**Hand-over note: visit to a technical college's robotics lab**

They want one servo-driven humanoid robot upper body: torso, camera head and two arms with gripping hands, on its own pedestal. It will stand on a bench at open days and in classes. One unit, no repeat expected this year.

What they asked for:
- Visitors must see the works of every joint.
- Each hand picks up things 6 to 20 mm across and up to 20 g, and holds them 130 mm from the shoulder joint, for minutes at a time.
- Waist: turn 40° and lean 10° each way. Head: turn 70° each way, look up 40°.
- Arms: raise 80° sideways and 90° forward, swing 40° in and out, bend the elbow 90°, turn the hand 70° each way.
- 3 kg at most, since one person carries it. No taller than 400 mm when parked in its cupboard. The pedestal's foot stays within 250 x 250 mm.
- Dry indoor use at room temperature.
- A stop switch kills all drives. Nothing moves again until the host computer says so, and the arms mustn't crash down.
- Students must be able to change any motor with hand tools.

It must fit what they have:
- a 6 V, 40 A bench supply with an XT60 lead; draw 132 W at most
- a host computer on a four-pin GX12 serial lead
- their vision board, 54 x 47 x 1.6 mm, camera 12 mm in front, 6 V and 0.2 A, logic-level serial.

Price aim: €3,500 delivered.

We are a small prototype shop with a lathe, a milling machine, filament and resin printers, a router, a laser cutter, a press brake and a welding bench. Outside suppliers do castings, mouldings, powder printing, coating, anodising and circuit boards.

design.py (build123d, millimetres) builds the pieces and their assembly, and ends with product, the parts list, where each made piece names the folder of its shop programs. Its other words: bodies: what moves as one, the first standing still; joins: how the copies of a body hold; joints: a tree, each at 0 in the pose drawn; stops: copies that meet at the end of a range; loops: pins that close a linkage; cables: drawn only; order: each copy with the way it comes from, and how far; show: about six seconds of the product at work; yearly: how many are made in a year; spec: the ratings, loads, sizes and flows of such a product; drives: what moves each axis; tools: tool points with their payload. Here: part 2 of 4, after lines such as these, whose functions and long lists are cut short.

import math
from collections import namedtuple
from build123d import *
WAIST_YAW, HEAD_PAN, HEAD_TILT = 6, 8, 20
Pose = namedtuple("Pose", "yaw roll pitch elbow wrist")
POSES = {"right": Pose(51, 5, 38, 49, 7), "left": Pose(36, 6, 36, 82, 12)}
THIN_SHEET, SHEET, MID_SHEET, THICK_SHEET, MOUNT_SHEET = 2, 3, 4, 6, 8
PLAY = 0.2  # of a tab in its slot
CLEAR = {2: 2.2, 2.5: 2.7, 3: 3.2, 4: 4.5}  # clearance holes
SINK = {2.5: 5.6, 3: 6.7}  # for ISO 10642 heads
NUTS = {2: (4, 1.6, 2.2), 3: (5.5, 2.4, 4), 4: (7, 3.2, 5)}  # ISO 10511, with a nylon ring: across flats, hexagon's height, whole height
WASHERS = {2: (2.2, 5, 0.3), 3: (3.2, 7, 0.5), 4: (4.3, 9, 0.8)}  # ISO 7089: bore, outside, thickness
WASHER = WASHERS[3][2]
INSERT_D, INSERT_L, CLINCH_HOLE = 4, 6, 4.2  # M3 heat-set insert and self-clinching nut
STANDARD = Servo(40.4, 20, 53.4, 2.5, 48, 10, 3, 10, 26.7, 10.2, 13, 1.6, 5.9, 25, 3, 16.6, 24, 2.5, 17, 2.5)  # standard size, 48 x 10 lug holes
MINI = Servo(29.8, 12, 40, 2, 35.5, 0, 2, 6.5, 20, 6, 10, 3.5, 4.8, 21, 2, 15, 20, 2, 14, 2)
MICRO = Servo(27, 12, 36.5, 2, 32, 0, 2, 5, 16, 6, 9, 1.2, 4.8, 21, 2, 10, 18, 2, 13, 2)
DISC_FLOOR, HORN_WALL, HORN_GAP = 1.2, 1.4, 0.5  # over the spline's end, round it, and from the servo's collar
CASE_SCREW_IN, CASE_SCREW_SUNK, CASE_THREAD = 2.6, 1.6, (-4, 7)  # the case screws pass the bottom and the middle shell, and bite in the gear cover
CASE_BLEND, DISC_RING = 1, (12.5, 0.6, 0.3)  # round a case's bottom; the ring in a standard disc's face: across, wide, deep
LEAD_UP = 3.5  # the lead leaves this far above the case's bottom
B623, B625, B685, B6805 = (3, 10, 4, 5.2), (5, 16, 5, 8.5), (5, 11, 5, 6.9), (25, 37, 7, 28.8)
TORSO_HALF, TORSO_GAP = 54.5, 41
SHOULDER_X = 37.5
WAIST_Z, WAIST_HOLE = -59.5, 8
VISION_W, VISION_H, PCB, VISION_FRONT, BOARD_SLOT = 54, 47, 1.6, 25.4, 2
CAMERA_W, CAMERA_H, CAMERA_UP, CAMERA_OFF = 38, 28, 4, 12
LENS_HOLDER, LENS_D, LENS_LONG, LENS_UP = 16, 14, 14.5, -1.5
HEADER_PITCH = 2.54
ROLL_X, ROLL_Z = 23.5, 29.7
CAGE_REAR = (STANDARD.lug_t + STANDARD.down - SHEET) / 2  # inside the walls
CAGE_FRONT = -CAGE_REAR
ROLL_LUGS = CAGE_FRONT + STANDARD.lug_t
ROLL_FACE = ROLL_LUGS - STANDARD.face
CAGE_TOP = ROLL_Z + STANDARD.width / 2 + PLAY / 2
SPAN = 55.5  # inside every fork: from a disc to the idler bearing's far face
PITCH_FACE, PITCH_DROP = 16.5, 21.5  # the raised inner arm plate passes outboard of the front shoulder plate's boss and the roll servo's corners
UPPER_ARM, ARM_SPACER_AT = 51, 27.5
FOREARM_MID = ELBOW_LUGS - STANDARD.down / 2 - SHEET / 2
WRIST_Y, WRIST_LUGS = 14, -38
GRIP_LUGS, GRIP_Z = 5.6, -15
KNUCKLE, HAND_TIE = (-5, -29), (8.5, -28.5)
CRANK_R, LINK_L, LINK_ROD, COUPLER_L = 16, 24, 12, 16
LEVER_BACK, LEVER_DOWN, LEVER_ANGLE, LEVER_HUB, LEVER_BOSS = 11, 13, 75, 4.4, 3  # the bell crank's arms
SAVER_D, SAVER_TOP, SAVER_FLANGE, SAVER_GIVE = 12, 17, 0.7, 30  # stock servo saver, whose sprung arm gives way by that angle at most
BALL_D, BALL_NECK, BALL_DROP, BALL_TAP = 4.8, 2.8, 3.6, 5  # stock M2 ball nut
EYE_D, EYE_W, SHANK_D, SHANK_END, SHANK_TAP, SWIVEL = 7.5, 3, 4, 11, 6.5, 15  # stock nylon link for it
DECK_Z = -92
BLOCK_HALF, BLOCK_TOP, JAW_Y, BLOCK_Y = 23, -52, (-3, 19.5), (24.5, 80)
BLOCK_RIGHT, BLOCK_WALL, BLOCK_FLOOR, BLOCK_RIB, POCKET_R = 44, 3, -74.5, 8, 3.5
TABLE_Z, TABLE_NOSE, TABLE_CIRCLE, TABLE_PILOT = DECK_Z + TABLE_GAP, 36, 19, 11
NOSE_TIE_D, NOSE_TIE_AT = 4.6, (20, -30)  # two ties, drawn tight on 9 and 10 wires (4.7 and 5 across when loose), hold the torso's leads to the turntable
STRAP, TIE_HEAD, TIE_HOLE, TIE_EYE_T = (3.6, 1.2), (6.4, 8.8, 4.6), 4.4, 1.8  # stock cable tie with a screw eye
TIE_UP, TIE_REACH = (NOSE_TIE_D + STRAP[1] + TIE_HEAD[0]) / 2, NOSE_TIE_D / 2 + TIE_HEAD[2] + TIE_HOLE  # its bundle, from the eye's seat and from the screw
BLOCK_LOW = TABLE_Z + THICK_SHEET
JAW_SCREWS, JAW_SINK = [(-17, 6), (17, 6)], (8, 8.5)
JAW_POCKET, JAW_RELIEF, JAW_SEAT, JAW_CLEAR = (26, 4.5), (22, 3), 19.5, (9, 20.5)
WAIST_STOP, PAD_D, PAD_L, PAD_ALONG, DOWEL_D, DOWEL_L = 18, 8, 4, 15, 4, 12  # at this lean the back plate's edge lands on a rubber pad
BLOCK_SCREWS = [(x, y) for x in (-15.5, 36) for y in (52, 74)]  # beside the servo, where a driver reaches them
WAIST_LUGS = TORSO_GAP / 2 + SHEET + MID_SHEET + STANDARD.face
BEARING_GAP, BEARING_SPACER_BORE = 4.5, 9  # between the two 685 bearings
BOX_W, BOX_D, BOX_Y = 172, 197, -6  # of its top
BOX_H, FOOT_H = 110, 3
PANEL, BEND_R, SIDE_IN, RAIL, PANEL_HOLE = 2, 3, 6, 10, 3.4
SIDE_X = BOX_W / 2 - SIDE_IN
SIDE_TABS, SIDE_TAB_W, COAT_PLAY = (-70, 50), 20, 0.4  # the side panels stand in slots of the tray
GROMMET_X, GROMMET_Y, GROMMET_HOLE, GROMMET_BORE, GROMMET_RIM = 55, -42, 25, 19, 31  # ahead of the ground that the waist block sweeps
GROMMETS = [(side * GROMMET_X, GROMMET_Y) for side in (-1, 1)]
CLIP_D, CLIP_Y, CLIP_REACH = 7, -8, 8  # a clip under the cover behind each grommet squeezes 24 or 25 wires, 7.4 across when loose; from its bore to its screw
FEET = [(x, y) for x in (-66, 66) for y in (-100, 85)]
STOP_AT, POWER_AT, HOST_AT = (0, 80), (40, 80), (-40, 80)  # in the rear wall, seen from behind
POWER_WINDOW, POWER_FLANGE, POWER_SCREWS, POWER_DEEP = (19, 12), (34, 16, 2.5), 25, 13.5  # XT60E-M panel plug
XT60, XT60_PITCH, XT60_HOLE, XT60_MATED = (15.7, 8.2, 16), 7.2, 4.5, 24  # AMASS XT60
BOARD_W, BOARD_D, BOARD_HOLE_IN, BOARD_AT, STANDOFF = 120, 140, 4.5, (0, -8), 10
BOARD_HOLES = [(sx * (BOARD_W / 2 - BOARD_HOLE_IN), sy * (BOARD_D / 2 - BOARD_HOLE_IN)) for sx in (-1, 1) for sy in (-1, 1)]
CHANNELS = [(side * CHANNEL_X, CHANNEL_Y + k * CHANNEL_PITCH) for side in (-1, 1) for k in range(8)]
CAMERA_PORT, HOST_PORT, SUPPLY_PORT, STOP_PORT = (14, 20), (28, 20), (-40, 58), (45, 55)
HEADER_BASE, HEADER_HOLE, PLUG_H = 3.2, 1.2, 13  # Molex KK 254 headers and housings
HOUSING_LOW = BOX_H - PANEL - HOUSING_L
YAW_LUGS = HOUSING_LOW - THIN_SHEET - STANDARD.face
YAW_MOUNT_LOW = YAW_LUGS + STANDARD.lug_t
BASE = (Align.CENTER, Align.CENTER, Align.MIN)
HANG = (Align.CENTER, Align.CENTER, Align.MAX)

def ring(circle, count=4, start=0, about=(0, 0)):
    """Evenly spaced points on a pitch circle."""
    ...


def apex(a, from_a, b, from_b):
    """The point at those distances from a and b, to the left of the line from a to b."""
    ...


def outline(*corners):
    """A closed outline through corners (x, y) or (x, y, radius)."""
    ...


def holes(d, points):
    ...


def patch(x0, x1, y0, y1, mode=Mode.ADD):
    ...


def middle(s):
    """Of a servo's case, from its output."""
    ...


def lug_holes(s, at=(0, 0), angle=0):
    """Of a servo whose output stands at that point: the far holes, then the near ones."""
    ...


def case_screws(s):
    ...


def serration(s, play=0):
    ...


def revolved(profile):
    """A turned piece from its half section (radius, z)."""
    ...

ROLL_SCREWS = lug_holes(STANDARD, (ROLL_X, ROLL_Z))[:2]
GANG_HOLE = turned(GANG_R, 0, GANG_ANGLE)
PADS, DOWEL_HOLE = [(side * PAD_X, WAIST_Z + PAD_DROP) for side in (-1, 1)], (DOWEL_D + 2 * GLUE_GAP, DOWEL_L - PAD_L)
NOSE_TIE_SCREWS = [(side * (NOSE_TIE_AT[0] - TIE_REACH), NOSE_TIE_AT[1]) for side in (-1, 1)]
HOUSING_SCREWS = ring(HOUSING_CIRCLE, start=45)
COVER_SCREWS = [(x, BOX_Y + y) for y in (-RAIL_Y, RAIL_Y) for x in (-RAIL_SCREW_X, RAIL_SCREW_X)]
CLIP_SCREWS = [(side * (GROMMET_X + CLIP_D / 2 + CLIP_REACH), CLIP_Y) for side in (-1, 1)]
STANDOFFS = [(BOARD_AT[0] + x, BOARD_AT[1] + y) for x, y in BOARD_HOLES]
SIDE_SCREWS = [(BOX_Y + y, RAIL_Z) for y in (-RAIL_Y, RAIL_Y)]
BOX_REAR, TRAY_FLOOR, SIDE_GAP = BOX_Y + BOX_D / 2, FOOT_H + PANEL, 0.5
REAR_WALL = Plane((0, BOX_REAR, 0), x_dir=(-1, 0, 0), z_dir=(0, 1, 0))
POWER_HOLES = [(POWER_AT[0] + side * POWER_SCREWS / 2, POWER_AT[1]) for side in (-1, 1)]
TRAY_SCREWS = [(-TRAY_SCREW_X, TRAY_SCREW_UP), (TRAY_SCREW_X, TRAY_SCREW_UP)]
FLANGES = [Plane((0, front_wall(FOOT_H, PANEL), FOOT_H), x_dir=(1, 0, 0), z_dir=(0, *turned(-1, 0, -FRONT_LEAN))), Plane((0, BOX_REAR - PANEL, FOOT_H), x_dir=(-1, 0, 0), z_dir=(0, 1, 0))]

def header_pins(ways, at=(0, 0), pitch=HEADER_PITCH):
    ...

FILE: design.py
# ================================================================ bought: servos
def make_servo_case(s, near_lug=True, lug_hole=None):  # the roll servo's outer lug is trimmed off to let the fork pass
    mid, near = middle(s), s.lugs / 2 if near_lug else s.length / 2 - 2
    with BuildPart() as case:
        with BuildSketch(Plane.XY.offset(-s.down)):
            with Locations((mid, 0)):
                RectangleRounded(s.length, s.width, 1.5)
        extrude(amount=s.down + s.up)
        chamfer(case.faces().sort_by(Axis.Z)[-1].edges(), 0.6)
        fillet(case.faces().sort_by(Axis.Z)[0].edges(), CASE_BLEND)
        for z in (-0.15 * s.down, -0.8 * s.down):  # seams between top, middle and bottom
            with BuildSketch(Plane.XY.offset(z)):
                with Locations((mid, 0)):
                    Rectangle(s.length + 1, s.width + 1)
                    RectangleRounded(s.length - 0.4, s.width - 0.4, 1.3, mode=Mode.SUBTRACT)
            extrude(amount=0.3, mode=Mode.SUBTRACT)
        with BuildSketch():
            with Locations((mid + (near - s.lugs / 2) / 2, 0)):
                RectangleRounded(near + s.lugs / 2, s.width - 1.5, 3)
            holes(lug_hole or CLEAR[s.lug_screw], lug_holes(s))
        extrude(amount=s.lug_t)
        with BuildSketch(Plane.XY.offset(s.up)):  # collar and gear cover
            Circle(s.collar / 2)
            if s is STANDARD:
                with Locations((-0.2 * s.length, 0)):
                    SlotOverall(0.55 * s.length, 0.75 * s.collar)
        extrude(amount=s.collar_h)
        with Locations((0, 0, s.up - 2.5)):
            Cylinder(s.spline / 2 + 0.1, s.up, align=BASE, mode=Mode.SUBTRACT)
        with Locations((s.axis, 0, LEAD_UP - s.down)):  # where the lead comes out
            Box(2, 4.6, 2.4, mode=Mode.SUBTRACT)
        if s is STANDARD:
            with Locations(*[(x, y, -s.down) for x, y in case_screws(s)]):
                Cylinder(2.1, CASE_SCREW_SUNK, align=BASE, mode=Mode.SUBTRACT)
                Cylinder(CLEAR[2] / 2, s.down + CASE_THREAD[0], align=BASE, mode=Mode.SUBTRACT)
                Cylinder(2 / 2, s.down + CASE_THREAD[1], align=BASE, mode=Mode.SUBTRACT)
    return case.part


def make_servo_output(s):
    low, top = s.up - 2.4, s.face - DISC_FLOOR
    with BuildPart() as output:
        with Locations((0, 0, low)):
            Cylinder(s.spline / 2, s.up + s.collar_h - low, align=BASE)
        with BuildSketch(Plane.XY.offset(s.up + s.collar_h)):
            Polygon(*serration(s), align=None)
        extrude(amount=top - s.up - s.collar_h)
        with Locations((0, 0, top)):
            Hole(s.screw / 2, 5.6)
    return output.part


def horn_hub(s):
    """The splined hub under a disc or arm."""
    low = s.up + s.collar_h + HORN_GAP
    with Locations((0, 0, low)):
        Cylinder(s.spline / 2 + HORN_WALL, s.face - low, align=BASE)
    with BuildSketch(Plane.XY.offset(low)) as socket:
        Polygon(*serration(s, 0.02), align=None)
    extrude(socket.sketch, amount=s.face - DISC_FLOOR - low, mode=Mode.SUBTRACT)
    Hole(CLEAR[s.screw] / 2, 2 * s.face)


def make_servo_disc(s, tapped=True):
    with BuildPart() as disc:
        with BuildSketch(Plane.XY.offset(s.face)):
            Circle(s.disc / 2)
            holes(s.disc_screw if tapped else CLEAR[s.disc_screw], ring(s.circle))
            holes(1.2, ring(s.disc - 4.5, 4, 35) + ring(s.disc - 8, 4, 55))
        extrude(amount=-s.disc_t)
        if s is STANDARD:
            across, wide, deep = DISC_RING
            with BuildSketch(Plane.XY.offset(s.face)):
                Circle((across + wide) / 2)
                holes(across - wide, [(0, 0)])
            extrude(amount=-deep, mode=Mode.SUBTRACT)
        horn_hub(s)
    return disc.part


SAVER_LOW, SAVER_CORE = MINI.up + MINI.collar_h + HORN_GAP, MINI.spline / 2 + HORN_WALL


def make_saver_hub():
    with BuildPart() as hub:
        with Locations((0, 0, SAVER_LOW), (0, 0, SAVER_TOP - SAVER_FLANGE)):
            Cylinder(SAVER_D / 2, SAVER_FLANGE, align=BASE)
        with Locations((0, 0, MINI.face)):
            Cylinder(SAVER_CORE, SAVER_TOP - MINI.face, align=BASE)
            Cylinder(MINI.screw + PLAY, SAVER_TOP - MINI.face, align=BASE, mode=Mode.SUBTRACT)  # for the centre screw's head
        horn_hub(MINI)
    return hub.part


def make_servo_arm():  # the saver's arm, with its ring spring between the hub's flanges
    with BuildPart() as arm:
        with BuildSketch(Plane.XY.offset(MINI.face)):
            with Locations((CRANK_R / 2, 0)):
                SlotCenterToCenter(CRANK_R, 5.5)
            holes(CLEAR[2], [(CRANK_R, 0)])
        extrude(amount=-MINI.disc_t)
        with Locations((0, 0, (SAVER_LOW + SAVER_TOP) / 2)):
            Cylinder(SAVER_D / 2, SAVER_TOP - SAVER_LOW - 2 * SAVER_FLANGE - PLAY / 2)
            Hole(SAVER_CORE + PLAY / 4)
    return arm.part


# ================================================================ bought: M2 ball links, 4.8 mm, from the servo arm to the bell crank
def make_link_end():
    """From the ball's centre, with the shank along x."""
    with BuildPart() as end:
        Cylinder(EYE_D / 2, EYE_W)
        Box(SHANK_END - SHANK_TAP, SHANK_D - 1, EYE_W, align=(Align.MIN, Align.CENTER, Align.CENTER))
        with BuildSketch(Plane.YZ.offset(SHANK_END)):
            Circle(SHANK_D / 2)
        extrude(amount=-SHANK_TAP - 0.5)
        with BuildSketch(Plane.YZ.offset(SHANK_END)):
            Circle(2 / 2)
        extrude(amount=-SHANK_TAP, mode=Mode.SUBTRACT)
        Sphere(BALL_D / 2 + 0.03, mode=Mode.SUBTRACT)
    return end.part


def make_link_ball():
    """From its centre; the hexagon seats at +z."""
    with BuildPart() as ball:
        Sphere(BALL_D / 2)
        Box(BALL_D, BALL_D, BALL_D - 0.8, mode=Mode.INTERSECT)
        Cylinder(BALL_NECK / 2, BALL_DROP, align=BASE)
        with BuildSketch(Plane.XY.offset(BALL_DROP)):
            RegularPolygon(NUTS[2][0] / 2, 6, major_radius=False)
        extrude(amount=-0.8)
        with Locations((0, 0, BALL_DROP)):
            Hole(2 / 2, BALL_TAP)
    return ball.part


# ================================================================ bought: vision board and camera; z = 0 on the solder side, +z forward, y up
CAMERA_BACK = CAMERA_OFF - PCB
VISION_HOLES = [(side * 23, 21) for side in (-1, 1)]  # its own mounting holes, unused
Socket = namedtuple("Socket", "x y wide long tall pins")  # on the parts side
POWER_IN = Socket(-23.1, -8, 3.8, 14, 7.5, [(0, side * HEADER_PITCH) for side in (-1, 1)])
SERIAL_IN = Socket(-20, 14.5, 8, 11, 12, [(side * HEADER_PITCH / 2, k * HEADER_PITCH) for side in (1, -1) for k in (-1, 0, 1)])
SOCKET_WALL, SOCKET_FLOOR, SOCKET_KEY, SOCKET_PIN, PIN_SQUARE, CONTACT_GRIP, PLUG_OUT = 0.8, 2, 2, 4.5, 0.64, 0.04, 2
CAMERA_HEADER_Y = CAMERA_UP + CAMERA_H / 2 - 3.2


def row(x, y, count, upward=False):
    return [(x, y + k * HEADER_PITCH) if upward else (x + k * HEADER_PITCH, y) for k in range(count)]


REAR_PINS = row(-16.5, -19.5, 6) + row(6, -19.5, 5)
SIDE_PINS = row(-23, 3.5, 2, True)
SOLDER = (row(-21.6, -19.5, 18) + row(-13, 1, 8) + row(-13, -1.6, 8) + row(-13, -9, 8) + row(-8, -12.5, 7) + row(-10.5, -15.5, 13) + ring(14, 10, about=(13, -4))
          + row(-23, -13, 13, True) + row(23, -16, 7, True) + row(20.5, -16, 3, True) + row(-19.5, -8, 3, True) + row(-19.5, 3, 3, True) + row(-15.5, 10.5, 2))
CAMERA_CHIPS = row(-15.5, -6, 3) + row(12.5, -6, 2) + row(-15, 0, 2, True) + row(-12.5, 1, 1)


def make_vision_board():
    with BuildPart() as board:
        Box(VISION_W, VISION_H, PCB, align=HANG)
        with Locations(*VISION_HOLES):
            Hole(CLEAR[2] / 2)
    return board.part


def make_vision_parts():
    with BuildPart() as parts:
        with Locations((0, CAMERA_HEADER_Y, 0)):  # the camera's socket
            Box(CAMERA_W - 2, 5, CAMERA_BACK, align=BASE)
        for x, y, w, h, tall in ((2, -4, 36, 8, 4), (-23, 4.75, 2.5, 5, 2.5), (-6, 12, 14, 7, 4), (0, -19.5, 36, 2.5, 2.5)):  # chips and header strips
            with Locations((x, y, -PCB)):
                Box(w, h, tall, align=HANG)
        with Locations((4.5, -14.5, -PCB)):  # capacitor
            Cylinder(2.8, 12, align=HANG)
    return parts.part


def make_vision_pins():
    camera = [(x, CAMERA_HEADER_Y + dy) for dy in (-1.27, 1.27) for x, _ in row(-6.5 * HEADER_PITCH, 0, 14)]
    with BuildPart() as pins:
        with Locations(*SOLDER, *[(x, y, CAMERA_OFF) for x, y in camera]):
            Cone(0.7, 0.25, 1, align=BASE)
        with Locations(*[(x, y, CAMERA_OFF) for x, y in CAMERA_CHIPS]):
            Box(1.2, 2, 0.8, align=BASE)
        with Locations((4.5, -14.5, -PCB - 12)):  # the capacitor's top
            Cylinder(2.4, 0.3, align=HANG)
        with Locations((-16, 2, CAMERA_BACK)):  # the camera's crystal
            Box(4.5, 9, 4, align=HANG)
    return pins.part


def make_vision_header_pins():
    with BuildPart() as pins:
        with Locations(*[(x, y, -PCB - 2.5) for x, y in REAR_PINS + SIDE_PINS]):
            Box(PIN_SQUARE, PIN_SQUARE, 7, align=HANG)
    return pins.part


def socket_room(s, play=0):
    """Inside the shroud, with the keyway through its inboard wall."""
    with BuildSketch(mode=Mode.PRIVATE) as room:
        with Locations((s.x, s.y)):
            Rectangle(s.wide - 2 * SOCKET_WALL - play, s.long - 2 * SOCKET_WALL - play)
            Rectangle(s.wide / 2, SOCKET_KEY - play, align=(Align.MIN, Align.CENTER))
    return room.sketch


def socket_pins(s, square, mode):
    with Locations(*[(s.x + x, s.y + y, -PCB - SOCKET_FLOOR) for x, y in s.pins]):
        Box(square, square, SOCKET_PIN, align=HANG, mode=mode)


def make_vision_socket(s):
    """A shrouded connector on the parts side."""
    with BuildPart() as socket:
        with Locations((s.x, s.y, -PCB)):
            Box(s.wide, s.long, s.tall, align=HANG)
        with BuildSketch(Plane.XY.offset(-PCB - SOCKET_FLOOR)):
            add(socket_room(s))
        extrude(amount=-s.tall, mode=Mode.SUBTRACT)
        socket_pins(s, PIN_SQUARE, Mode.ADD)
    return socket.part


def make_vision_plug(s):
    """The crimp housing that mates with it; its rib goes into the keyway."""
    with BuildPart() as plug:
        with BuildSketch(Plane.XY.offset(-PCB - SOCKET_FLOOR)):
            add(socket_room(s, PLAY / 2))
        extrude(amount=SOCKET_FLOOR - s.tall - PLUG_OUT)
        socket_pins(s, PIN_SQUARE - CONTACT_GRIP, Mode.SUBTRACT)
    return plug.part


def make_camera_board():
    with BuildPart() as board:
        with Locations((0, CAMERA_UP, CAMERA_OFF)):
            Box(CAMERA_W, CAMERA_H, PCB, align=HANG)
    return board.part


def make_camera_lens():  # M12 x 0.5 lens in its holder
    with BuildPart() as lens:
        with Locations((0, LENS_UP, CAMERA_OFF)):
            Box(LENS_HOLDER, LENS_HOLDER, 4, align=BASE)
            with GridLocations(LENS_HOLDER + 2, 0, 2, 1):  # the holder's screw ears
                Cylinder(2.2, 3.5, align=BASE)
            Cylinder(LENS_HOLDER / 2 - 0.3, 9.5, align=BASE)
            Cylinder(12 / 2, LENS_LONG, align=BASE)
        with Locations((0, LENS_UP, CAMERA_OFF + LENS_LONG)):
            Cylinder(LENS_D / 2, 4, align=HANG)
            Cone(3, 5.5, 1.5, align=HANG, mode=Mode.SUBTRACT)
    return lens.part


def make_camera_glass():
    with BuildPart() as glass:
        with Locations((0, LENS_UP, CAMERA_OFF + LENS_LONG - 1.5)):
            Cone(3, 1.5, 0.6, align=BASE)
    return glass.part


def make_camera_jumper():
    with BuildPart() as jumper:
        with Locations((-LENS_HOLDER / 2 - 1.3, 5, CAMERA_OFF)):
            Box(2.4, 3.5, 5.5, align=BASE)
    return jumper.part


# ================================================================ bought: fasteners, bearings and panel parts
PAN_HEADS = {2: (4, 1.6), 2.5: (5, 2.1), 3: (5.6, 2.4), 4: (8, 3.1)}  # ISO 7045


def make_pan_screw(d, length):
    head, high = PAN_HEADS[d]
    with BuildPart() as screw:
        Cylinder(head / 2, high, align=BASE)
        chamfer(screw.edges().sort_by(Axis.Z)[-1], 0.5 * high, 0.45 * high)
        Cylinder(d / 2, length, align=HANG)
        with Locations((0, 0, high)):  # cross recess
            Box(0.55 * head, 0.22 * d, 0.55 * high, align=HANG, mode=Mode.SUBTRACT)
            Box(0.22 * d, 0.55 * head, 0.55 * high, align=HANG, mode=Mode.SUBTRACT)
    return screw.part


def make_socket_screw(d, length, head, high, key):
    with BuildPart() as screw:
        Cylinder(head / 2, high, align=BASE)
        chamfer(screw.edges().sort_by(Axis.Z)[-1], d / 10 if high >= d else 1.1)
        Cylinder(d / 2, length, align=HANG)
        with BuildSketch(Plane.XY.offset(high)):
            RegularPolygon(key / 2, 6, major_radius=False)
        extrude(amount=-0.6 * high, mode=Mode.SUBTRACT)
    return screw.part


def make_sunk_screw(d, length, key):
    with BuildPart() as screw:
        Cone(d / 2, SINK[d] / 2, (SINK[d] - d) / 2, align=HANG)
        Cylinder(d / 2, length, align=HANG)
        with BuildSketch():
            RegularPolygon(key / 2, 6, major_radius=False)
        extrude(amount=-0.35 * d, mode=Mode.SUBTRACT)
    return screw.part


def make_pin(d, length, edge, align):
    """A dowel or a threaded rod."""
    with BuildPart() as pin:
        Cylinder(d / 2, length, align=align)
        chamfer(pin.edges().filter_by(GeomType.CIRCLE), edge)
    return pin.part


def make_insert():
    return revolved([(3 / 2, 0), (3 / 2, -INSERT_L), (INSERT_D / 2, -INSERT_L), (INSERT_D / 2, 0)])


def make_clinch_nut():
    return revolved([(3 / 2, -0.9), (CLINCH_HOLE / 2, -0.9), (CLINCH_HOLE / 2, 0), (3.15, 0), (3.15, 1.5), (3 / 2, 1.5)])


def make_lock_nut(d):
    flats, hexagon, high = NUTS[d]
    with BuildPart() as nut:
        with BuildSketch():
            RegularPolygon(flats / 2, 6, major_radius=False)
        extrude(amount=hexagon)
        with Locations((0, 0, hexagon)):
            Cone(0.475 * flats, 0.4 * flats, high - hexagon, align=BASE)
        Hole(d / 2)
    return nut.part


def make_ring(bore, outside, high):
    with BuildPart() as piece:
        with BuildSketch():
            Circle(outside / 2)
            Circle(bore / 2, mode=Mode.SUBTRACT)
        extrude(amount=high)
    return piece.part


def make_inner_ring(bearing):
    return make_ring(bearing[0], bearing[3], bearing[2])


def make_outer_ring(bearing):
    """With its shields."""
    _, outside, wide, inner = bearing
    r, b, shield = outside / 2, inner / 2 + 0.05, (outside - (inner - bearing[0])) / 2
    return revolved([(b, 0.3), (shield, 0.3), (shield, 0), (r, 0), (r, wide), (shield, wide), (shield, wide - 0.3), (b, wide - 0.3)])


def make_foot():
    with BuildPart() as foot:
        Cone(5, 6, FOOT_H, align=HANG)
    return foot.part


def make_grommet():
    bore, hole, rim = GROMMET_BORE / 2, GROMMET_HOLE / 2, GROMMET_RIM / 2
    return revolved([(bore, -PANEL - 2), (rim - 0.5, -PANEL - 2), (rim, -PANEL), (hole, -PANEL), (hole, 0), (rim, 0), (rim - 0.5, 2), (bore, 2)])


def make_header(ways, tails=3.3):
    """Molex KK 254, with its locking wall; z = 0 on the board."""
    with BuildPart() as header:
        Box(ways * HEADER_PITCH, 5.8, HEADER_BASE, align=BASE)
        with Locations((0, -2.5, 0)):
            Box((ways - 1) * HEADER_PITCH, 0.8, 11.7, align=BASE)
        with Locations(*[(x, y, -tails) for x, y in header_pins(ways)]):
            Cylinder(0.4, tails + HEADER_BASE + 7.5, align=BASE)
    return header.part


def make_plug(ways):
    """Its two ribs pass either side of the header's wall, so that it goes on one way only."""
    with BuildPart() as plug:
        with BuildSketch(Plane.XY.offset(HEADER_BASE)):
            patch(-ways * HEADER_PITCH / 2, ways * HEADER_PITCH / 2, -2, 2.6)
            with GridLocations(ways * HEADER_PITCH - 0.9, 0, 2, 1):
                Rectangle(0.9, 2.8, align=(Align.CENTER, Align.MAX))
        extrude(amount=PLUG_H)
        with Locations(*[(x, y, HEADER_BASE) for x, y in header_pins(ways)]):
            Cylinder(0.39, 8, align=BASE, mode=Mode.SUBTRACT)
    return plug.part


# ================================================================ bought: XT60 supply plugs, host socket GX12, board standoff, stop switch, cable clips and ties
XT60_PINS, XT60_PIN, XT60_CUP, XT60_WALL, XT60_SOCKET = header_pins(2, pitch=XT60_PITCH), 3.5, 4.2, 0.8, 8


def xt60_section(inward=0):
    """Two corners on the minus side are cut off, so that it mates one way only."""
    x, y = XT60[0] / 2 - inward, XT60[1] / 2 - inward
    return outline((x, -y), (x, y), (2.5 - x, y), (-x, y - 2.5), (-x, 2.5 - y), (2.5 - x, -y))


def make_power_shell():
    """z = 0 on the panel's front."""
    long, wide, thick = POWER_FLANGE
    with BuildPart() as shell:
        with BuildSketch():
            RectangleRounded(long, wide, 5)
            holes(CLEAR[3], header_pins(2, pitch=POWER_SCREWS))
        extrude(amount=thick)
        with BuildSketch():
            RectangleRounded(POWER_WINDOW[0] - COAT_PLAY, POWER_WINDOW[1] - COAT_PLAY, 1)
        extrude(amount=-POWER_DEEP)
        with BuildSketch(Plane.XY.offset(thick)):
            add(xt60_section(XT60_WALL))
        extrude(amount=-XT60_SOCKET, mode=Mode.SUBTRACT)
        with Locations(*XT60_PINS):
            Hole(XT60_PIN / 2 + 0.03)
    return shell.part


def make_power_pins():
    with BuildPart() as pins:
        with Locations(*[(x, y, -POWER_DEEP) for x, y in XT60_PINS]):
            Cylinder(XT60_PIN / 2, POWER_DEEP + 1, align=BASE)
            Cylinder(XT60_CUP / 2, 4, align=HANG)
    return pins.part


def make_supply_header():
    """z = 0 on the board."""
    with BuildPart() as header:
        with BuildSketch():
            add(xt60_section())
        extrude(amount=XT60[2])
        with BuildSketch(Plane.XY.offset(XT60[2])):
            add(xt60_section(XT60_WALL))
            holes(XT60_PIN, XT60_PINS)
        extrude(amount=-XT60_SOCKET, mode=Mode.SUBTRACT)
        with Locations(*XT60_PINS):
            Cylinder(XT60_CUP / 2, 4, align=HANG)
    return header.part


def make_supply_plug():
    with BuildPart() as plug:
        with BuildSketch(Plane.XY.offset(XT60[2])):
            add(xt60_section())
        extrude(amount=XT60_MATED - XT60[2])
        with BuildSketch(Plane.XY.offset(XT60[2])):
            add(xt60_section(XT60_WALL + 0.1))
            holes(XT60_PIN - 0.02, XT60_PINS)
        extrude(amount=0.5 - XT60_SOCKET)
    return plug.part


HOST_RING = 4  # pins on the circle
HOST_MID = 0  # pins in the middle, 0 or 1
HOST_PC = 5.4  # pins' circle
HOST_PIND = 1  # pin diameter
HOST_THREAD = 12  # thread, pitch 1 mm
HOST_FRONT = 9.5  # from the panel's back to the front end
HOST_FLANGE = 15  # flange diameter
HOST_FT = 2  # flange thickness
HOST_REAR = 12  # diameter behind the flange
HOST_BACK = 6.5  # from the panel's back to the insert's end
HOST_CUP = 3.5  # length of the solder cups
HOST_L = 19.5  # length overall
HOST_INSIDE = 9.6  # bore for the plug
HOST_NUT = 14  # nut across flats
HOST_NUTT = 2  # nut thickness


def make_host_shell():
    with BuildPart() as shell:
        with BuildSketch(Plane.XY.offset(-HOST_BACK)):
            Circle(HOST_REAR / 2)
        extrude(amount=HOST_BACK)
        with BuildSketch(Plane.XY.offset(-HOST_FT)):
            Circle(HOST_FLANGE / 2)
        extrude(amount=HOST_FT)
        with BuildSketch():
            Circle(HOST_THREAD / 2)
        extrude(amount=HOST_FRONT)
        chamfer(shell.faces().sort_by(Axis.Z)[-1].edges(), 0.4)
        Cylinder(HOST_INSIDE / 2, 3 * HOST_L, mode=Mode.SUBTRACT)
        with Locations((0, HOST_INSIDE / 2, 0)):  # the slot for the plug's key
            Box(2.2, 1.2, HOST_FRONT + 1, align=(Align.CENTER, Align.CENTER, Align.MIN), mode=Mode.SUBTRACT)
    return shell.part


def make_host_insert():
    with BuildPart() as insert:
        with Locations((0, 0, -HOST_BACK)):
            Cylinder(HOST_INSIDE / 2 - 0.03, HOST_BACK + 1, align=(Align.CENTER, Align.CENTER, Align.MIN))
        with PolarLocations(HOST_PC / 2, HOST_RING, start_angle=90 + 180 / HOST_RING):
            Cylinder(HOST_PIND / 2 + 0.03, 3 * HOST_L, mode=Mode.SUBTRACT)
        if HOST_MID:
            Cylinder(HOST_PIND / 2 + 0.03, 3 * HOST_L, mode=Mode.SUBTRACT)
    return insert.part


def make_host_pins():
    with BuildPart() as pins:
        with BuildSketch(Plane.XY.offset(-HOST_BACK - HOST_CUP)) as ends:
            with PolarLocations(HOST_PC / 2, HOST_RING, start_angle=90 + 180 / HOST_RING):
                Circle(HOST_PIND / 2)
            if HOST_MID:
                Circle(HOST_PIND / 2)
        extrude(amount=HOST_L - 2)
        chamfer(pins.faces().group_by(Axis.Z)[-1].edges(), 0.2 * HOST_PIND)
        with BuildSketch(Plane.XY.offset(-HOST_BACK - HOST_CUP)):  # hollow ends for the solder
            with PolarLocations(HOST_PC / 2, HOST_RING, start_angle=90 + 180 / HOST_RING):
                Circle(0.32 * HOST_PIND)
            if HOST_MID:
                Circle(0.32 * HOST_PIND)
        extrude(amount=HOST_CUP - 0.5, mode=Mode.SUBTRACT)
    return pins.part


def make_host_nut():
    with BuildPart() as nut:
        with BuildSketch(Plane.XY.offset(2)):
            RegularPolygon(HOST_NUT / 2, 6, major_radius=False)
            Circle(HOST_THREAD / 2 + 0.04, mode=Mode.SUBTRACT)
        extrude(amount=HOST_NUTT)
    return nut.part


HEXAGON_STANDOFF_M = 3  # thread, major diameter
HEXAGON_STANDOFF_L = 10  # length
HEXAGON_STANDOFF_AF = 5.5  # width across flats
HEXAGON_STANDOFF_DEPTH = 5.0  # thread depth from each end; half of L where it runs right through


def make_hexagon_standoff_standoff():
    up = (Align.CENTER, Align.CENTER, Align.MIN)
    with BuildPart() as standoff:
        Cylinder(0.59 * HEXAGON_STANDOFF_AF, HEXAGON_STANDOFF_L, align=up)
        chamfer(standoff.edges().filter_by(GeomType.CIRCLE), 0.08 * HEXAGON_STANDOFF_AF)  # turned ends, which cut the hexagon's corners
        with BuildSketch():
            RegularPolygon(HEXAGON_STANDOFF_AF / 2, 6, major_radius=False, rotation=30)
        extrude(amount=HEXAGON_STANDOFF_L, mode=Mode.INTERSECT)
        with Locations((0, 0, 0), (0, 0, HEXAGON_STANDOFF_L - HEXAGON_STANDOFF_DEPTH)):
            Cylinder(HEXAGON_STANDOFF_M / 2, HEXAGON_STANDOFF_DEPTH, align=up, mode=Mode.SUBTRACT)  # threads, at their major diameter
    return standoff.part


STOP_HOLE = 23  # hole in the panel
STOP_BEZEL = 26  # bezel's diameter
STOP_LIP = 2.2  # bezel's height above the panel
STOP_PANEL_MIN = 0.8  # thinnest panel
STOP_PANEL_MAX = 2.5  # thickest panel
STOP_DEPTH = 17  # body behind the panel's front, without terminals
STOP_BALL = 19.2  # rocker's diameter
STOP_TIP = 10  # rocker's tilt to either side
STOP_TABS = [(0, -3.5), (0, 3.5)]  # terminals' places
STOP_TAB = 6.3  # terminals' width
STOP_TAB_T = 0.8  # terminals' thickness
STOP_TAB_L = 8  # terminals' length


def make_stop_body():
    r, down = STOP_HOLE / 2 - 0.15, (Align.CENTER, Align.CENTER, Align.MAX)
    with BuildPart() as body:
        Cylinder(STOP_BEZEL / 2, STOP_LIP, align=(Align.CENTER, Align.CENTER, Align.MIN))
        fillet(body.edges().group_by(Axis.Z)[-1], STOP_LIP / 2)
        Cylinder(r, STOP_DEPTH, align=down)
        with BuildSketch(Plane.XZ):
            for s in (-1, 1):
                with BuildLine():
                    Polyline((s * (r - 1), -STOP_PANEL_MIN), (s * (r + 0.15), -STOP_PANEL_MIN), (s * (r + 0.9), -STOP_PANEL_MAX - 0.4), (s * (r - 0.2), -STOP_DEPTH + 1), (s * (r - 1), -STOP_DEPTH + 1), close=True)
                make_face()
        extrude(amount=2.5, both=True)  # sprung wings: their slope grips the hole's back edge at any panel thickness
        Sphere(STOP_BALL / 2 + 0.2, mode=Mode.SUBTRACT)  # the seat that the rocker tips in
        with Locations(*[(x, y, 0.5 - STOP_DEPTH) for x, y in STOP_TABS]):
            Box(STOP_TAB, STOP_TAB_T, STOP_TAB_L + 0.5, align=down)
        with Locations(*[Location((x, y, 3 - STOP_DEPTH - STOP_TAB_L), (90, 0, 0)) for x, y in STOP_TABS]):
            Cylinder(STOP_TAB / 6, 2, mode=Mode.SUBTRACT)
    return body.part


def make_stop_rocker():
    r, up = STOP_BALL / 2, STOP_LIP - 0.2
    with BuildPart() as rocker:
        with Locations(Location((0, 0, 0), (STOP_TIP, 0, 0))):
            Sphere(r)  # a ball cut to a rocker, so that it tips in its seat without a gap
            with Locations((0, 0, -r / 2)):
                Box(2 * r, 2 * r, r, align=(Align.CENTER, Align.CENTER, Align.MAX), mode=Mode.SUBTRACT)
            for side, align in ((1, Align.MIN), (-1, Align.MAX)):
                with Locations(Location((0, 0, up), (side * STOP_TIP, 0, 0))):
                    Box(3 * r, 3 * r, 2 * r, align=(Align.CENTER, align, Align.MIN), mode=Mode.SUBTRACT)
            with Locations(Location((0, 0, up), (STOP_TIP, 0, 0))):
                with Locations((0, r / 2, 0)):
                    Box(r / 12, r / 3, 0.4, mode=Mode.SUBTRACT)  # I
            with Locations(Location((0, 0, up), (-STOP_TIP, 0, 0))):
                with Locations((0, -r / 2, 0)):
                    Torus(r / 6, r / 24, mode=Mode.SUBTRACT)  # O
    return rocker.part


CLIP_W = 10  # width of the band
CLIP_T = 1.2  # thickness of the band
CLIP_BEND = 1  # inner radius of the upper leg's bend
CLIP_HOLE = 4.4  # screw hole
CLIP_LEGS = 2 * CLIP_T + 0.2  # over both legs


def make_clip_band(d):
    r, b, screw = d / 2 + CLIP_T / 2, CLIP_BEND + CLIP_T / 2, d / 2 + CLIP_REACH  # to the middle of the band: the loop, the upper leg's bend
    zl, zu, end = r + CLIP_T / 2, CLIP_LEGS - CLIP_T / 2, screw + CLIP_W / 2
    fall = math.asin((zl - zu - b) / (r + b))
    xb = (r + b) * math.cos(fall)
    deg = math.degrees(fall)
    with BuildPart() as band:
        with BuildLine(Plane.XZ) as path:
            Line((end, CLIP_T / 2), (0, CLIP_T / 2))
            CenterArc((0, zl), r, -90, -270 - deg)
            CenterArc((xb, zu + b), b, 180 - deg, 90 + deg)
            Line((xb, zu), (end, zu))
        with BuildSketch(Plane(origin=(end, 0, CLIP_T / 2), x_dir=(0, 1, 0), z_dir=(-1, 0, 0))):
            Rectangle(CLIP_W, CLIP_T)
        sweep(path=path.line)
        with Locations((screw, 0)):
            Cylinder(CLIP_HOLE / 2, 10, mode=Mode.SUBTRACT)
        fillet(band.edges().filter_by(Axis.Z).group_by(Axis.X)[-1], 0.4 * CLIP_W)  # the legs' rounded ends
    return band.part

def make_nose_tie():
    """Drawn closed round the y axis, with its tail cut off; the eye seats toward -x, and its screw lies toward -z."""
    r, (wide, thick), (long, across, high) = NOSE_TIE_D / 2, STRAP, TIE_HEAD
    with BuildPart() as tie:
        with Locations((-r - thick / 2, 0, -r - high / 2)):
            Box(long, across, high)
            fillet(tie.edges().filter_by(Axis.Z), long / 5)
            fillet(tie.faces().sort_by(Axis.Z)[0].edges(), thick / 3)
            Box(2 * thick, wide + 0.6, high, mode=Mode.SUBTRACT)  # the slot for the tail
            Box(thick, wide, high)
        with BuildSketch(Plane.XZ):  # the strap leaves the head sideways and comes back down into it
            Circle(r + thick)
            patch(-r - thick, 0, -r - thick, 0)
            Circle(r, mode=Mode.SUBTRACT)
            patch(-r, 0, -r, 0, Mode.SUBTRACT)
        extrude(amount=wide / 2, both=True)
        with BuildSketch(Plane((-TIE_UP, 0, -TIE_REACH), (0, 1, 0), (1, 0, 0))):
            Circle(TIE_HOLE)
            patch(-0.7 * TIE_HOLE, 0.7 * TIE_HOLE, 0, TIE_HOLE + 1)
            holes(TIE_HOLE, [(0, 0)])
        extrude(amount=TIE_EYE_T)
    return tie.part


# ================================================================ where everything stands, and the order in which it goes together
X, Y, Z, ORIGIN = Vector(1, 0, 0), Vector(0, 1, 0), Vector(0, 0, 1), Vector(0, 0, 0)
PLACES, BODIES, JOINS, JOINTS, LOOPS, DRIVES, TOOLS, LEAD_EXITS = {}, {"base": []}, [], [], [], [], [], {}
STOPS, CLOSING = [], []  # CLOSING: the steps that wait for the leads
# kind: sizes, stall torque in N m, degrees a second, grams, stall current in A, name as sold. Each turns through 180 degrees
SERVOS = {"Waist": (STANDARD, 2.0, 350, 60, 2.6, "hobby servo standard 60 g, digital, ball bearings, 48 x 10 lug holes, 6 V, 2 N m"),
          "Shoulder": (STANDARD, 1.0, 350, 52, 1.8, "hobby servo standard 52 g, metal gears, ball bearings, 48 x 10 lug holes, 6 V, 1 N m"),
          "Roll": (STANDARD, 1.0, 350, 52, 1.8, "hobby servo standard 52 g, metal gears, ball bearings, 48 x 10 lug holes, 6 V, 1 N m, one lug trimmed off"),
          "Elbow": (STANDARD, 0.4, 330, 40, 0.8, "hobby servo standard 40 g, plastic gears, 48 x 10 lug holes, 6 V, 0.4 N m"),
          "Mini": (MINI, 0.3, 400, 17, 0.7, "hobby servo mini 17 g, 30 x 12, 6 V, 0.3 N m"),
          "Micro": (MICRO, 0.2, 400, 12, 0.5, "hobby servo micro 12 g, 27 x 12, 6 V, 0.2 N m")}


class Frame:
    """Axes fixed in one body. The right arm is laid out like the left one and mirrored (side = -1)."""

    def __init__(self, body, root, place=Location(), side=1):
        self.body, self.root, self.place, self.side = body, root, place, side

    def moved(self, place=Location(), body=None):
        return Frame(body or self.body, self.root, self.place * place, self.side)

    def facing(self, at, z, x, body=None):
        return self.moved(Plane(at, x_dir=x, z_dir=z).location, body)

    def point(self, at):
        p = (self.place * Pos(Vector(at))).position
        return (self.root * Pos(self.side * p.X, p.Y, p.Z)).position

    def way(self, direction):
        return (self.point(direction) - self.point(ORIGIN)).normalized()

    def put(self, piece, at=ORIGIN, z=Z, x=None):
        """A copy of a piece that is the same on both sides of its xz plane."""
        x = x or (Y if abs(z.X) > 0.5 else X)
        return self.add(piece, Plane(self.point(at), x_dir=self.way(x), z_dir=self.way(z)))

    def lay(self, piece, at=ORIGIN, x=X, y=Y):
        """A copy of a flat piece; on the mirrored side it is turned over."""
        return self.add(piece, Plane(self.point(at), x_dir=self.way(x), z_dir=self.way(x).cross(self.way(y))))

    def add(self, piece, plane):
        PLACES.setdefault(piece, []).append(plane.location)
        BODIES.setdefault(self.body, []).append(name := f"{piece}-{len(PLACES[piece])}")
        return name

    def step(self, names, way=Z, travel=20):
        return {"put": [names] if isinstance(names, str) else list(names), "from": self.way(way), "travel": travel}

    def group(self, name, steps, way, travel):
        name = f"{self.body}: {name}"
        return [{"group": name, "steps": steps}, self.step("@" + name, way, travel)]

    def screws(self, size, points, out=Z, kind="Screw"):
        return self.step([self.put(f"{kind} {size}", p, out) for p in points], out, float(size.split("x")[1]) + 1)

    def washers(self, d, points, out=Z):
        return self.step([self.put(f"Washer M{d}", p, out) for p in points], out, 6)

    def nuts(self, d, points, out=Z, flats_along=None):
        return self.step([self.put(f"Nut M{d}", p, out, flats_along) for p in points], out, 6)

    def hinge(self, name, on, axis, low, high, now=0, **more):
        JOINTS.append({"name": name, "type": "hinge", "on": on.body, "moves": self.body, "at": self.point(ORIGIN), "axis": self.way(axis) * self.side, "range": [low - now, high - now], **more})


def level(points, z):
    return [(x, y, z) for x, y in points]


def join(how, first, *others):
    JOINS.extend([first, other, how] for other in others)


def bearing(size, outer, inner, at, z=Z):
    """Both rings, at a point of the inner ring's frame."""
    return [Frame(outer.body, inner.root, inner.place, inner.side).put(f"Bearing {size} outer ring", at, z), inner.put(f"Bearing {size} inner ring", at, z)]


class Drive:
    """A servo in its own axes. Its output turns with another body, and is clocked to that body's direction."""

    def __init__(self, joint, kind, holder, at, z, x, driven, clock):
        self.size, torque, speed, _, self.stall_amps, _ = SERVOS[kind]
        self.frame = holder.facing(at, z, x)
        along = (holder.place.inverse() * driven.place * Pos(clock)).position - (holder.place.inverse() * driven.place).position
        self.turning = holder.facing(at, z, along, driven.body)
        self.unit = [self.frame.put(f"{kind} servo case"), self.turning.put(f"{kind} servo output")]
        DRIVES.append({"joint": joint, "by": self.unit, "rated": round(torque / 3, 2), "peak": torque, "speed": speed, "brake": False})  # a third of stall in steady use
        LEAD_EXITS[joint] = self

    def step(self, way=Z, travel=30):
        return self.frame.step(self.unit, way, travel)

    def centre_screw(self, kind="Disc screw"):
        return self.turning.screws(f"M{self.size.screw}x6", [(0, 0, self.size.face)], kind=kind)

    def disc(self, piece):
        return [self.turning.step(self.turning.put(piece), Z, 8), self.centre_screw()]

    def disc_screws(self, size, count, through=SHEET):
        return self.turning.screws(size, level(ring(self.size.circle, count), self.size.face + through))

    def disc_from_below(self, size, captive=None):
        """A plain disc, screwed from its underside to what it carries. A captive centre screw is stood in it first."""
        s, disc = self.size, self.turning.step(self.turning.put("Plain disc"), -Z, 8)
        steps = self.turning.group("disc", [disc, self.centre_screw(captive)], -Z, 8) if captive else [disc]
        return [*steps, self.turning.screws(size, level(ring(s.circle), s.face - s.disc_t), -Z)]

    def lug_screws(self, size, through=0, count=4):
        return self.frame.screws(size, level(lug_holes(self.size)[:count], self.size.lug_t + through))

    def floating_screws(self, size):
        """From under the lugs, through their wide holes."""
        return [self.frame.washers(3, level(lug_holes(self.size), 0), -Z), self.frame.screws(size, level(lug_holes(self.size), -WASHER), -Z)]

    def case_screws(self):  # the servo's own
        return self.frame.screws("M2x30", level(case_screws(self.size), CASE_SCREW_SUNK - self.size.down), -Z, "Case screw")

    def pivot_plate(self):  # held by longer case screws in place of the servo's own
        under = -self.size.down - MID_SHEET
        return [self.frame.step(self.frame.lay("Pivot plate", (0, 0, under + MID_SHEET / 2)), -Z, 8), self.frame.screws("M2x35", level(case_screws(self.size), under), -Z, "Cap screw")]

    def idler(self, plate):
        """Hub, 625 bearing and sleeve in the fork's far plate."""
        at = (0, 0, self.size.face - SPAN)
        hub, rings, sleeve = self.turning.put("Bearing hub", at), bearing(625, self.turning, self.frame, at), self.frame.put("Pivot sleeve", at)
        join("glue", hub, plate)
        join("glue", hub, rings[0])
        return [self.frame.step(plate), self.frame.step(hub, Z, 8), self.frame.step(rings, Z, 8), self.frame.step(sleeve, Z, 8)]

    def idler_screw(self):
        z = self.size.face - SPAN
        return [self.frame.washers(3, [(0, 0, z)], -Z), self.frame.screws("M3x12", [(0, 0, z - WASHER)], -Z)]

    def servo_plate(self):
        return self.frame.lay("Servo plate", (middle(self.size), 0, -SHEET / 2))

    def bolted(self, size, tapped=0):
        """Dropped into the window of a plate under its lugs, and bolted through; that many of the far screws find a thread there, and need no nut."""
        return [self.step(), self.lug_screws(size), self.frame.nuts(self.size.lug_screw, level(lug_holes(self.size)[tapped:], -SHEET), -Z, Y)]


FLOOR = Frame("base", Location())
TORSO_ROOT = Pos(0, 0, BOX_H - DECK_Z) * Rot(0, 0, WAIST_YAW)
WAIST, TORSO = Frame("waist", TORSO_ROOT), Frame("torso", TORSO_ROOT)
REAR = FLOOR.moved(REAR_WALL.location)
BOARD = FLOOR.moved(Pos(*BOARD_AT, TRAY_FLOOR + STANDOFF))
SERVO_PORTS = [BOARD.facing((x, y, PCB), Z, X * x) for x, y in CHANNELS]  # the signal pin stands inboard
SERIAL_PORTS = [BOARD.facing((*at, PCB), Z, X) for at in (CAMERA_PORT, HOST_PORT)]
SUPPLY_LEAD, STOP_LEAD = [BOARD.facing((*at, PCB), Z, X) for at in (SUPPLY_PORT, STOP_PORT)]
POWER_SOCKET = REAR.facing((*POWER_AT, 0), Z, -X)
LINKS = {}


def plug_in(frame, kind, board):
    """A header soldered to a board, and the plug on it."""
    header, plug = frame.put(f"{kind} header"), frame.put(f"{kind} plug")
    join("solder", board, header)
    join("press", header, plug)  # held by its spring contacts and the header's friction ramp
    return header, plug


def lay_out_tray():
    """It goes up into the cover with the controller on it."""
    tray, feet = FLOOR.put("Pedestal tray"), [FLOOR.put("Foot", (x, BOX_Y + y, FOOT_H)) for x, y in FEET]
    flanges = [FLOOR.moved(flange.location) for flange in FLANGES]
    nuts = [[flange.put("Clinch nut", p, -Z) for p in level(TRAY_SCREWS, -PANEL)] for flange in flanges]
    join("glue", tray, *feet)
    join("press", tray, *nuts[0], *nuts[1])
    board = BOARD.put("Controller board")
    headers, plugs = zip(*[plug_in(port, "Servo", board) for port in SERVO_PORTS], *[plug_in(port, "Serial", board) for port in SERIAL_PORTS],
                         plug_in(SUPPLY_LEAD, "Supply", board), plug_in(STOP_LEAD, "Stop", board))
    ports = [*CHANNELS, CAMERA_PORT, HOST_PORT, SUPPLY_PORT, STOP_PORT]
    CLOSING.extend({"put": [plug for plug, (x, _) in zip(plugs, ports) if x * side > 0], "path": [Z * 12, X * side * BOX_W / 2]} for side in (-1, 1))
    steps = [FLOOR.step(tray), *[flange.step(pair, -Z, 5) for flange, pair in zip(flanges, nuts)], FLOOR.step(feet, -Z, 5),
             FLOOR.step([FLOOR.put("Standoff", p) for p in level(STANDOFFS, TRAY_FLOOR)]), FLOOR.screws("M3x6", level(STANDOFFS, FOOT_H), -Z),
             *BOARD.group("controller", [BOARD.step(board), BOARD.step(headers, Z, 6)], Z, 30), BOARD.screws("M3x6", level(BOARD_HOLES, PCB))]
    return [*FLOOR.group("tray", steps, -Z, 50), *[flange.screws("M3x8", level(TRAY_SCREWS, PANEL), kind="Button screw") for flange in flanges]]


def lay_out_closing():
    """The leads' plugs are passed down through the grommets and plugged in through the open sides; then ties and clips are closed on the leads, and the side panels go on."""
    under, (nose_x, nose_y), washer = BOX_H - PANEL, NOSE_TIE_AT, WASHERS[4][2]
    steps = [WAIST.step([WAIST.put("Nose tie", (side * nose_x, nose_y, BLOCK_LOW + TIE_UP), X * side, Z) for side in (-1, 1)], Z, 10),
             WAIST.screws("M4x8", level(NOSE_TIE_SCREWS, BLOCK_LOW + TIE_EYE_T), kind="Button screw")]
    for side, (x, y) in zip((-1, 1), CLIP_SCREWS):
        from_the_side = [-Z * 12, X * side * 45]
        steps += [{"put": [FLOOR.put("Cable clip", (side * GROMMET_X, y, under), -Z, X * side)], "path": from_the_side}, FLOOR.screws("M4x12", [(x, y, BOX_H)], kind="Button screw"),
                  {"put": [FLOOR.put("Washer M4", (x, y, under - CLIP_LEGS), -Z)], "path": from_the_side},
                  {"put": [FLOOR.put("Nut M4", (x, y, under - CLIP_LEGS - washer), -Z)], "path": from_the_side}]
        panel = FLOOR.lay("Side panel", (side * (SIDE_X - PANEL / 2), 0, 0), Y, Z)  # stood in its slots, and swung up against the rails
        steps += [{"put": [panel], "turn": {"at": Vector(side * SIDE_X, 0, TRAY_FLOOR), "axis": Y * side, "angle": 6}, "path": [Z * (PANEL + PLAY), X * side * 20]},
                  FLOOR.screws("M3x8", [(side * SIDE_X, y, z) for y, z in SIDE_SCREWS], X * side)]
    return CLOSING + steps


def lay_out_rear_wall(cover):
    power, host = [POWER_SOCKET.put(f"Power socket {part}") for part in ("shell", "pins")], REAR.moved(Pos(*HOST_AT, -PANEL))
    insert, *metal = unit = [host.put(f"Host socket {part}") for part in ("insert", "shell", "pins")]
    join("glue", *power)  # inside the bought sockets: the pins are moulded in, and the insert is keyed and screwed in its shell
    join("glue", insert, *metal)
    steps = [REAR.step(power, Z, 25), REAR.screws("M3x10", level(POWER_HOLES, POWER_FLANGE[2])), REAR.nuts(3, level(POWER_HOLES, -PANEL), -Z, Y),
             host.step(unit, -Z, 16), host.step(host.put("Host socket nut"), Z, 16)]
    stop = REAR.moved(Pos(*STOP_AT, 0))  # a light rocker, which doesn't shove the pedestal along the bench; drawn switched on, and held there by its own spring
    body, rocker = stop.put("Stop switch body"), stop.moved(Rot(-2 * STOP_TIP, 0, 0), "stop switch").put("Stop switch rocker")
    join("snap", cover, body)
    JOINTS.append({"name": "stop switch", "type": "hinge", "on": "base", "moves": "stop switch", "at": stop.point(ORIGIN), "axis": stop.way(X), "range": [0, 2 * STOP_TIP], "holds_by": [body, rocker]})
    return steps + [stop.step([body, rocker], Z, 30)]


def lay_out_cover():
    """The spindle's two bearings carry the robot, and the servo only turns it."""
    spindle_frame = FLOOR.moved(Rot(0, 0, WAIST_YAW), "waist")
    yaw = Drive("waist yaw", "Waist", FLOOR, (0, 0, YAW_LUGS), Z, X, spindle_frame, X)
    spindle_frame.hinge("waist yaw", FLOOR, Z, -45, 45, WAIST_YAW)
    cover, housing = FLOOR.put("Pedestal cover"), FLOOR.put("Yaw housing", (0, 0, HOUSING_LOW))
    pairs = [bearing(6805, FLOOR, spindle_frame, (0, 0, z)) for z in (BOX_H - B6805[2], HOUSING_LOW)]
    spindle = spindle_frame.put("Yaw spindle", (0, 0, HOUSING_LOW))
    join("press", housing, *[pair[0] for pair in pairs])  # M7, against the lip
    join("press", spindle, *[pair[1] for pair in pairs])  # k6, between the collar and the washer
    grommets = [FLOOR.put("Grommet", p) for p in level(GROMMETS, BOX_H)]
    join("snap", cover, *grommets)
    drive = [FLOOR.step(spindle), FLOOR.step(pairs[0], -Z, 25), FLOOR.step(housing, -Z, 25), FLOOR.step(pairs[1], -Z, 10),
             FLOOR.step(spindle_frame.lay("Spindle washer", (0, 0, HOUSING_LOW - THIN_SHEET / 2)), -Z, 8), *yaw.disc_from_below("M2.5x10"),
             FLOOR.step([FLOOR.put("Yaw post", p, -Z) for p in level(HOUSING_SCREWS, HOUSING_LOW)], -Z, 15), FLOOR.step(FLOOR.lay("Yaw mount", (0, 0, YAW_MOUNT_LOW + MID_SHEET / 2)), -Z),
             FLOOR.screws("M3x25", level(HOUSING_SCREWS, YAW_MOUNT_LOW), -Z), yaw.step(-Z), yaw.case_screws(), yaw.centre_screw(), *yaw.floating_screws("M3x8")]
    return [FLOOR.step(cover), FLOOR.step(grommets, Z, 8), FLOOR.step([FLOOR.put("Pedestal rail", (0, y, z)) for y, z in SIDE_SCREWS], -Z, BOX_H),
            FLOOR.screws("M3x8", level(COVER_SCREWS, BOX_H), kind="Button screw"), *lay_out_rear_wall(cover), *FLOOR.group("yaw drive", drive, -Z, BOX_H),
            FLOOR.screws("M3x8", level(HOUSING_SCREWS, BOX_H), kind="Sunk screw")]


def lay_out_waist():
    """The jaw's bearings set the roll axis, and the servo's lug screws go in last. Unscrewed from the turntable, the block slides 15 mm back with servo and torso,
    the axle leaves the bearings, and all lifts off; that bares the jaw's screws and the yaw servo's centre screw. A 2 mm key through the shield's hole
    and the hollow axle then undoes the roll servo's centre screw, and with the servo off a straight driver reaches the axle's four screws from behind."""
    roll = Drive("waist roll", "Waist", WAIST, (0, WAIST_LUGS, WAIST_Z), -Y, -X, TORSO, X)
    TORSO.moved(Pos(0, 0, WAIST_Z)).hinge("waist roll", WAIST, Y, -WAIST_STOP, WAIST_STOP)  # the controller keeps 3 degrees off the pads
    LINKS["back plate"] = back = TORSO.lay("Back plate", (0, (TORSO_GAP + SHEET) / 2, 0), X, Z)
    spine = TORSO.lay("Spine", (0, TORSO_GAP / 2 + SHEET + MID_SHEET / 2, 0), X, Z)
    jaw, axle = WAIST.put("Waist jaw"), roll.turning.put("Waist axle", (0, 0, STANDARD.face + MID_SHEET + SHEET))
    seat = JAW_Y[1] - JAW_SEAT
    pairs = [bearing(685, WAIST, TORSO, (0, y, WAIST_Z), Y) for y in (seat, seat + B685[2] + BEARING_GAP)]
    spacer = WAIST.put("Bearing spacer", (0, seat + B685[2], WAIST_Z), Y)
    dowels, pads = [[WAIST.put(piece, (x, JAW_Y[1] + PAD_L, z), -Y) for x, z in PADS] for piece in ("Stop dowel", "Stop pad")]
    join("glue", back, spine)
    join("glue", jaw, spacer, *[pair[0] for pair in pairs])
    join("glue", jaw, *dowels, *pads)
    STOPS.extend({"joint": "waist roll", "at": side * WAIST_STOP, "between": [back, pad]} for side, pad in zip((-1, 1), pads))
    front = [WAIST.step(jaw), WAIST.step(pairs[0], Y, 25), WAIST.step(spacer, Y, 20), WAIST.step(pairs[1], Y, 15), WAIST.step(dowels, Y, 12), WAIST.step(pads, Y, 8)]
    rear = [TORSO.step(back), TORSO.step(spine, Y, 6), TORSO.step(axle, -Y, 8), *roll.disc_from_below("M2.5x12", "Button screw"), roll.step(-Z, 10), roll.case_screws()]
    return [WAIST.step(WAIST.lay("Turntable", (0, 0, TABLE_Z + THICK_SHEET / 2))), WAIST.screws("M3x12", level(ring(TABLE_CIRCLE, start=45), BLOCK_LOW)),
            WAIST.step(WAIST.put("Waist block")), WAIST.screws("M4x16", level(BLOCK_SCREWS, BLOCK_FLOOR)), *WAIST.group("roll servo", rear, Z, 40),
            *WAIST.group("jaw", front, -Y, 30), WAIST.screws("M4x30", level(JAW_SCREWS, BLOCK_TOP - JAW_SINK[1]), kind="Cap screw"), *roll.floating_screws("M3x10")]


# An arm's ranges don't all hold at once. With the shoulder turned, the tie rod, the rear shoulder plate or the inner arm plate meets the torso sooner, so the controller keeps the roll
# within ROLL_LIMITS, along straight lines between its entries. Pitch and elbow together stay within FOLD_LIMIT, which keeps the forearm off the shoulder plates; with the yaw
# over BEHIND_YAW and the pitch under 0 the roll stays at BEHIND_ROLL or more, which keeps the elbow off the waist block. The host plans the hands' ways round chest, head and each other.
ROLL_LIMITS = {-45: (0, 60), -30: (-5, 70), 0: (-15, 95), 30: (-5, 70), 55: (0, 60), 70: (0, 40)}  # least and most roll at each shoulder yaw
FOLD_LIMIT, BEHIND_YAW, BEHIND_ROLL = 180, 50, 25
# An arm at roll 0 would hang 11 mm inside the pedestal's edge. While any point of a forearm, a hand or its fingers, open or shut, is less than LOW_ARM_OVER above the cover's level,
# the controller holds that shoulder square to the torso, its roll at LOW_ARM_ROLL or more, and the waist upright and within LOW_ARM_WAIST of straight: 19 mm stay clear at the least.
# Start: the controller can't know where the arms have sunk to, so it closes K1 with no pulses, only on the host's command, and wakes the servos in turn. First the shoulder rolls
# go to START_ROLL, which takes the hands up and away from the pedestal wherever they lie; then the waist goes upright and straight, then head and arms to PARK's other angles;
# last the rolls come down slowly to PARK, with the hands 13 mm over the cover. The robot goes back to PARK before it is switched off.
LOW_ARM_OVER, LOW_ARM_ROLL, LOW_ARM_WAIST = 10, 30, 10
START_ROLL = min(most for _, most in ROLL_LIMITS.values())  # free of the torso at every shoulder yaw
PARK = Pose(-30, 0, 0, 90, 0)


def arm_frames(name):
    """The ranges are the controller's, and within its combined limits they end short of where the plates meet."""
    pose = POSES[name]
    chest = Frame("torso", TORSO_ROOT, Pos(SHOULDER_X, 0, 0), 1 if name == "left" else -1)
    cage = chest.moved(Rot(0, 0, pose.yaw), f"{name} cage")
    fork = cage.moved(Pos(ROLL_X, 0, ROLL_Z) * Rot(0, -pose.roll, 0), f"{name} fork")
    upper = fork.moved(Pos(0, ROLL_FACE + SPAN / 2 + middle(STANDARD), -PITCH_DROP) * Rot(-pose.pitch, 0, 0), f"{name} upper arm")
    fore = upper.moved(Pos(0, 0, -UPPER_ARM) * Rot(-pose.elbow, 0, 0), f"{name} forearm")
    hand = fore.moved(Pos(FOREARM_MID + middle(MINI), WRIST_Y, WRIST_LUGS - MINI.face) * Rot(0, 0, pose.wrist), f"{name} hand")
    clear = {f"{name} shoulder yaw": -pose.yaw, f"{name} shoulder roll": LOW_ARM_ROLL - pose.roll}
    cage.hinge(f"{name} shoulder yaw", chest, Z, -45, 70, pose.yaw)
    fork.hinge(f"{name} shoulder roll", cage, -Y, *ROLL_LIMITS[0], pose.roll, after={f"{name} shoulder yaw": -pose.yaw})  # further up the fork meets the neck plate
    upper.hinge(f"{name} shoulder pitch", fork, -X, -45, 100, pose.pitch, after=clear)  # at 108 the inner arm plate meets the front shoulder plate
    fore.hinge(f"{name} elbow", upper, -X, 0, 110, pose.elbow, after=clear)
    hand.hinge(f"{name} wrist", fore, Z, -80, 80, pose.wrist)
    return chest, cage, fork, upper, fore, hand


def lay_out_cage(name):
    """The chest servo in the shelf, and the cage on its disc. Later on, a 2 mm key reaches the centre screw through the pivot."""
    chest, cage = LINKS[name][:2]
    yaw = Drive(f"{name} shoulder yaw", "Shoulder", chest, ORIGIN, Z, X, cage, X + Y)
    floor = cage.put("Cage floor", (0, 0, STANDARD.face + SHEET / 2))
    front, rear = [cage.lay("Cage wall", (0, y, 0), X, Z) for y in (CAGE_FRONT - SHEET / 2, CAGE_REAR + SHEET / 2)]
    roof = cage.put("Cage roof", (0, 0, CAGE_TOP + SHEET / 2))
    join("glue", floor, front, rear)
    join("glue", roof, front, rear)
    spacers = [cage.put("Lug spacer", (x, ROLL_LUGS, z), Y) for x, z in ROLL_SCREWS]
    servo = [*yaw.bolted("M3x10", tapped=2), yaw.case_screws()]
    walls = [cage.step(rear, Y, 6), cage.step(spacers, -Y, 10), cage.screws("M3x10", [(x, CAGE_REAR + SHEET, z) for x, z in ROLL_SCREWS], Y), cage.step(front, -Y, 6)]
    pivot = cage.put("Yaw pivot", (0, 0, CAGE_TOP + SHEET))
    join("glue", roof, pivot)
    bottom = [cage.step(yaw.turning.put("Tapped disc")), cage.step(floor, Z, 5), yaw.turning.screws("M2.5x6", level(ring(STANDARD.circle), STANDARD.face + SHEET), kind="Sunk screw")]
    return servo, [*cage.group("cage", bottom + walls, Z, 12), yaw.centre_screw("Button screw"), cage.step(roof, Z, 8), cage.step(pivot, Z, 8)]


# the finger drive with the hand open, in the hand's axes
GRIP_Y, BALL_X, BALL_Y = -middle(MINI), GRIP_LUGS + MINI.face - MINI.disc_t - BALL_DROP, -MID_SHEET / 2 - BALL_DROP
GANG_PIN = (KNUCKLE[0] + GANG_HOLE[0], KNUCKLE[1] + GANG_HOLE[1])
LEVER_PIN = apex(HAND_TIE, LEVER_DOWN, GANG_PIN, COUPLER_L)
LEVER_OPEN = math.degrees(math.atan2(LEVER_PIN[1] - HAND_TIE[1], LEVER_PIN[0] - HAND_TIE[0]))
LEVER_BALL = (Pos(HAND_TIE[0], BALL_Y, HAND_TIE[1]) * Rot(0, -LEVER_OPEN - LEVER_ANGLE, 0) * Pos(LEVER_BACK, 0, 0)).position
CRANK_BALL = Vector(BALL_X, *apex((BALL_Y, LEVER_BALL.Z), math.sqrt(LINK_L ** 2 - (LEVER_BALL.X - BALL_X) ** 2), (GRIP_Y, GRIP_Z), CRANK_R))
GRIP_TRAVEL = 45.3  # of the servo, for the fingers' whole travel
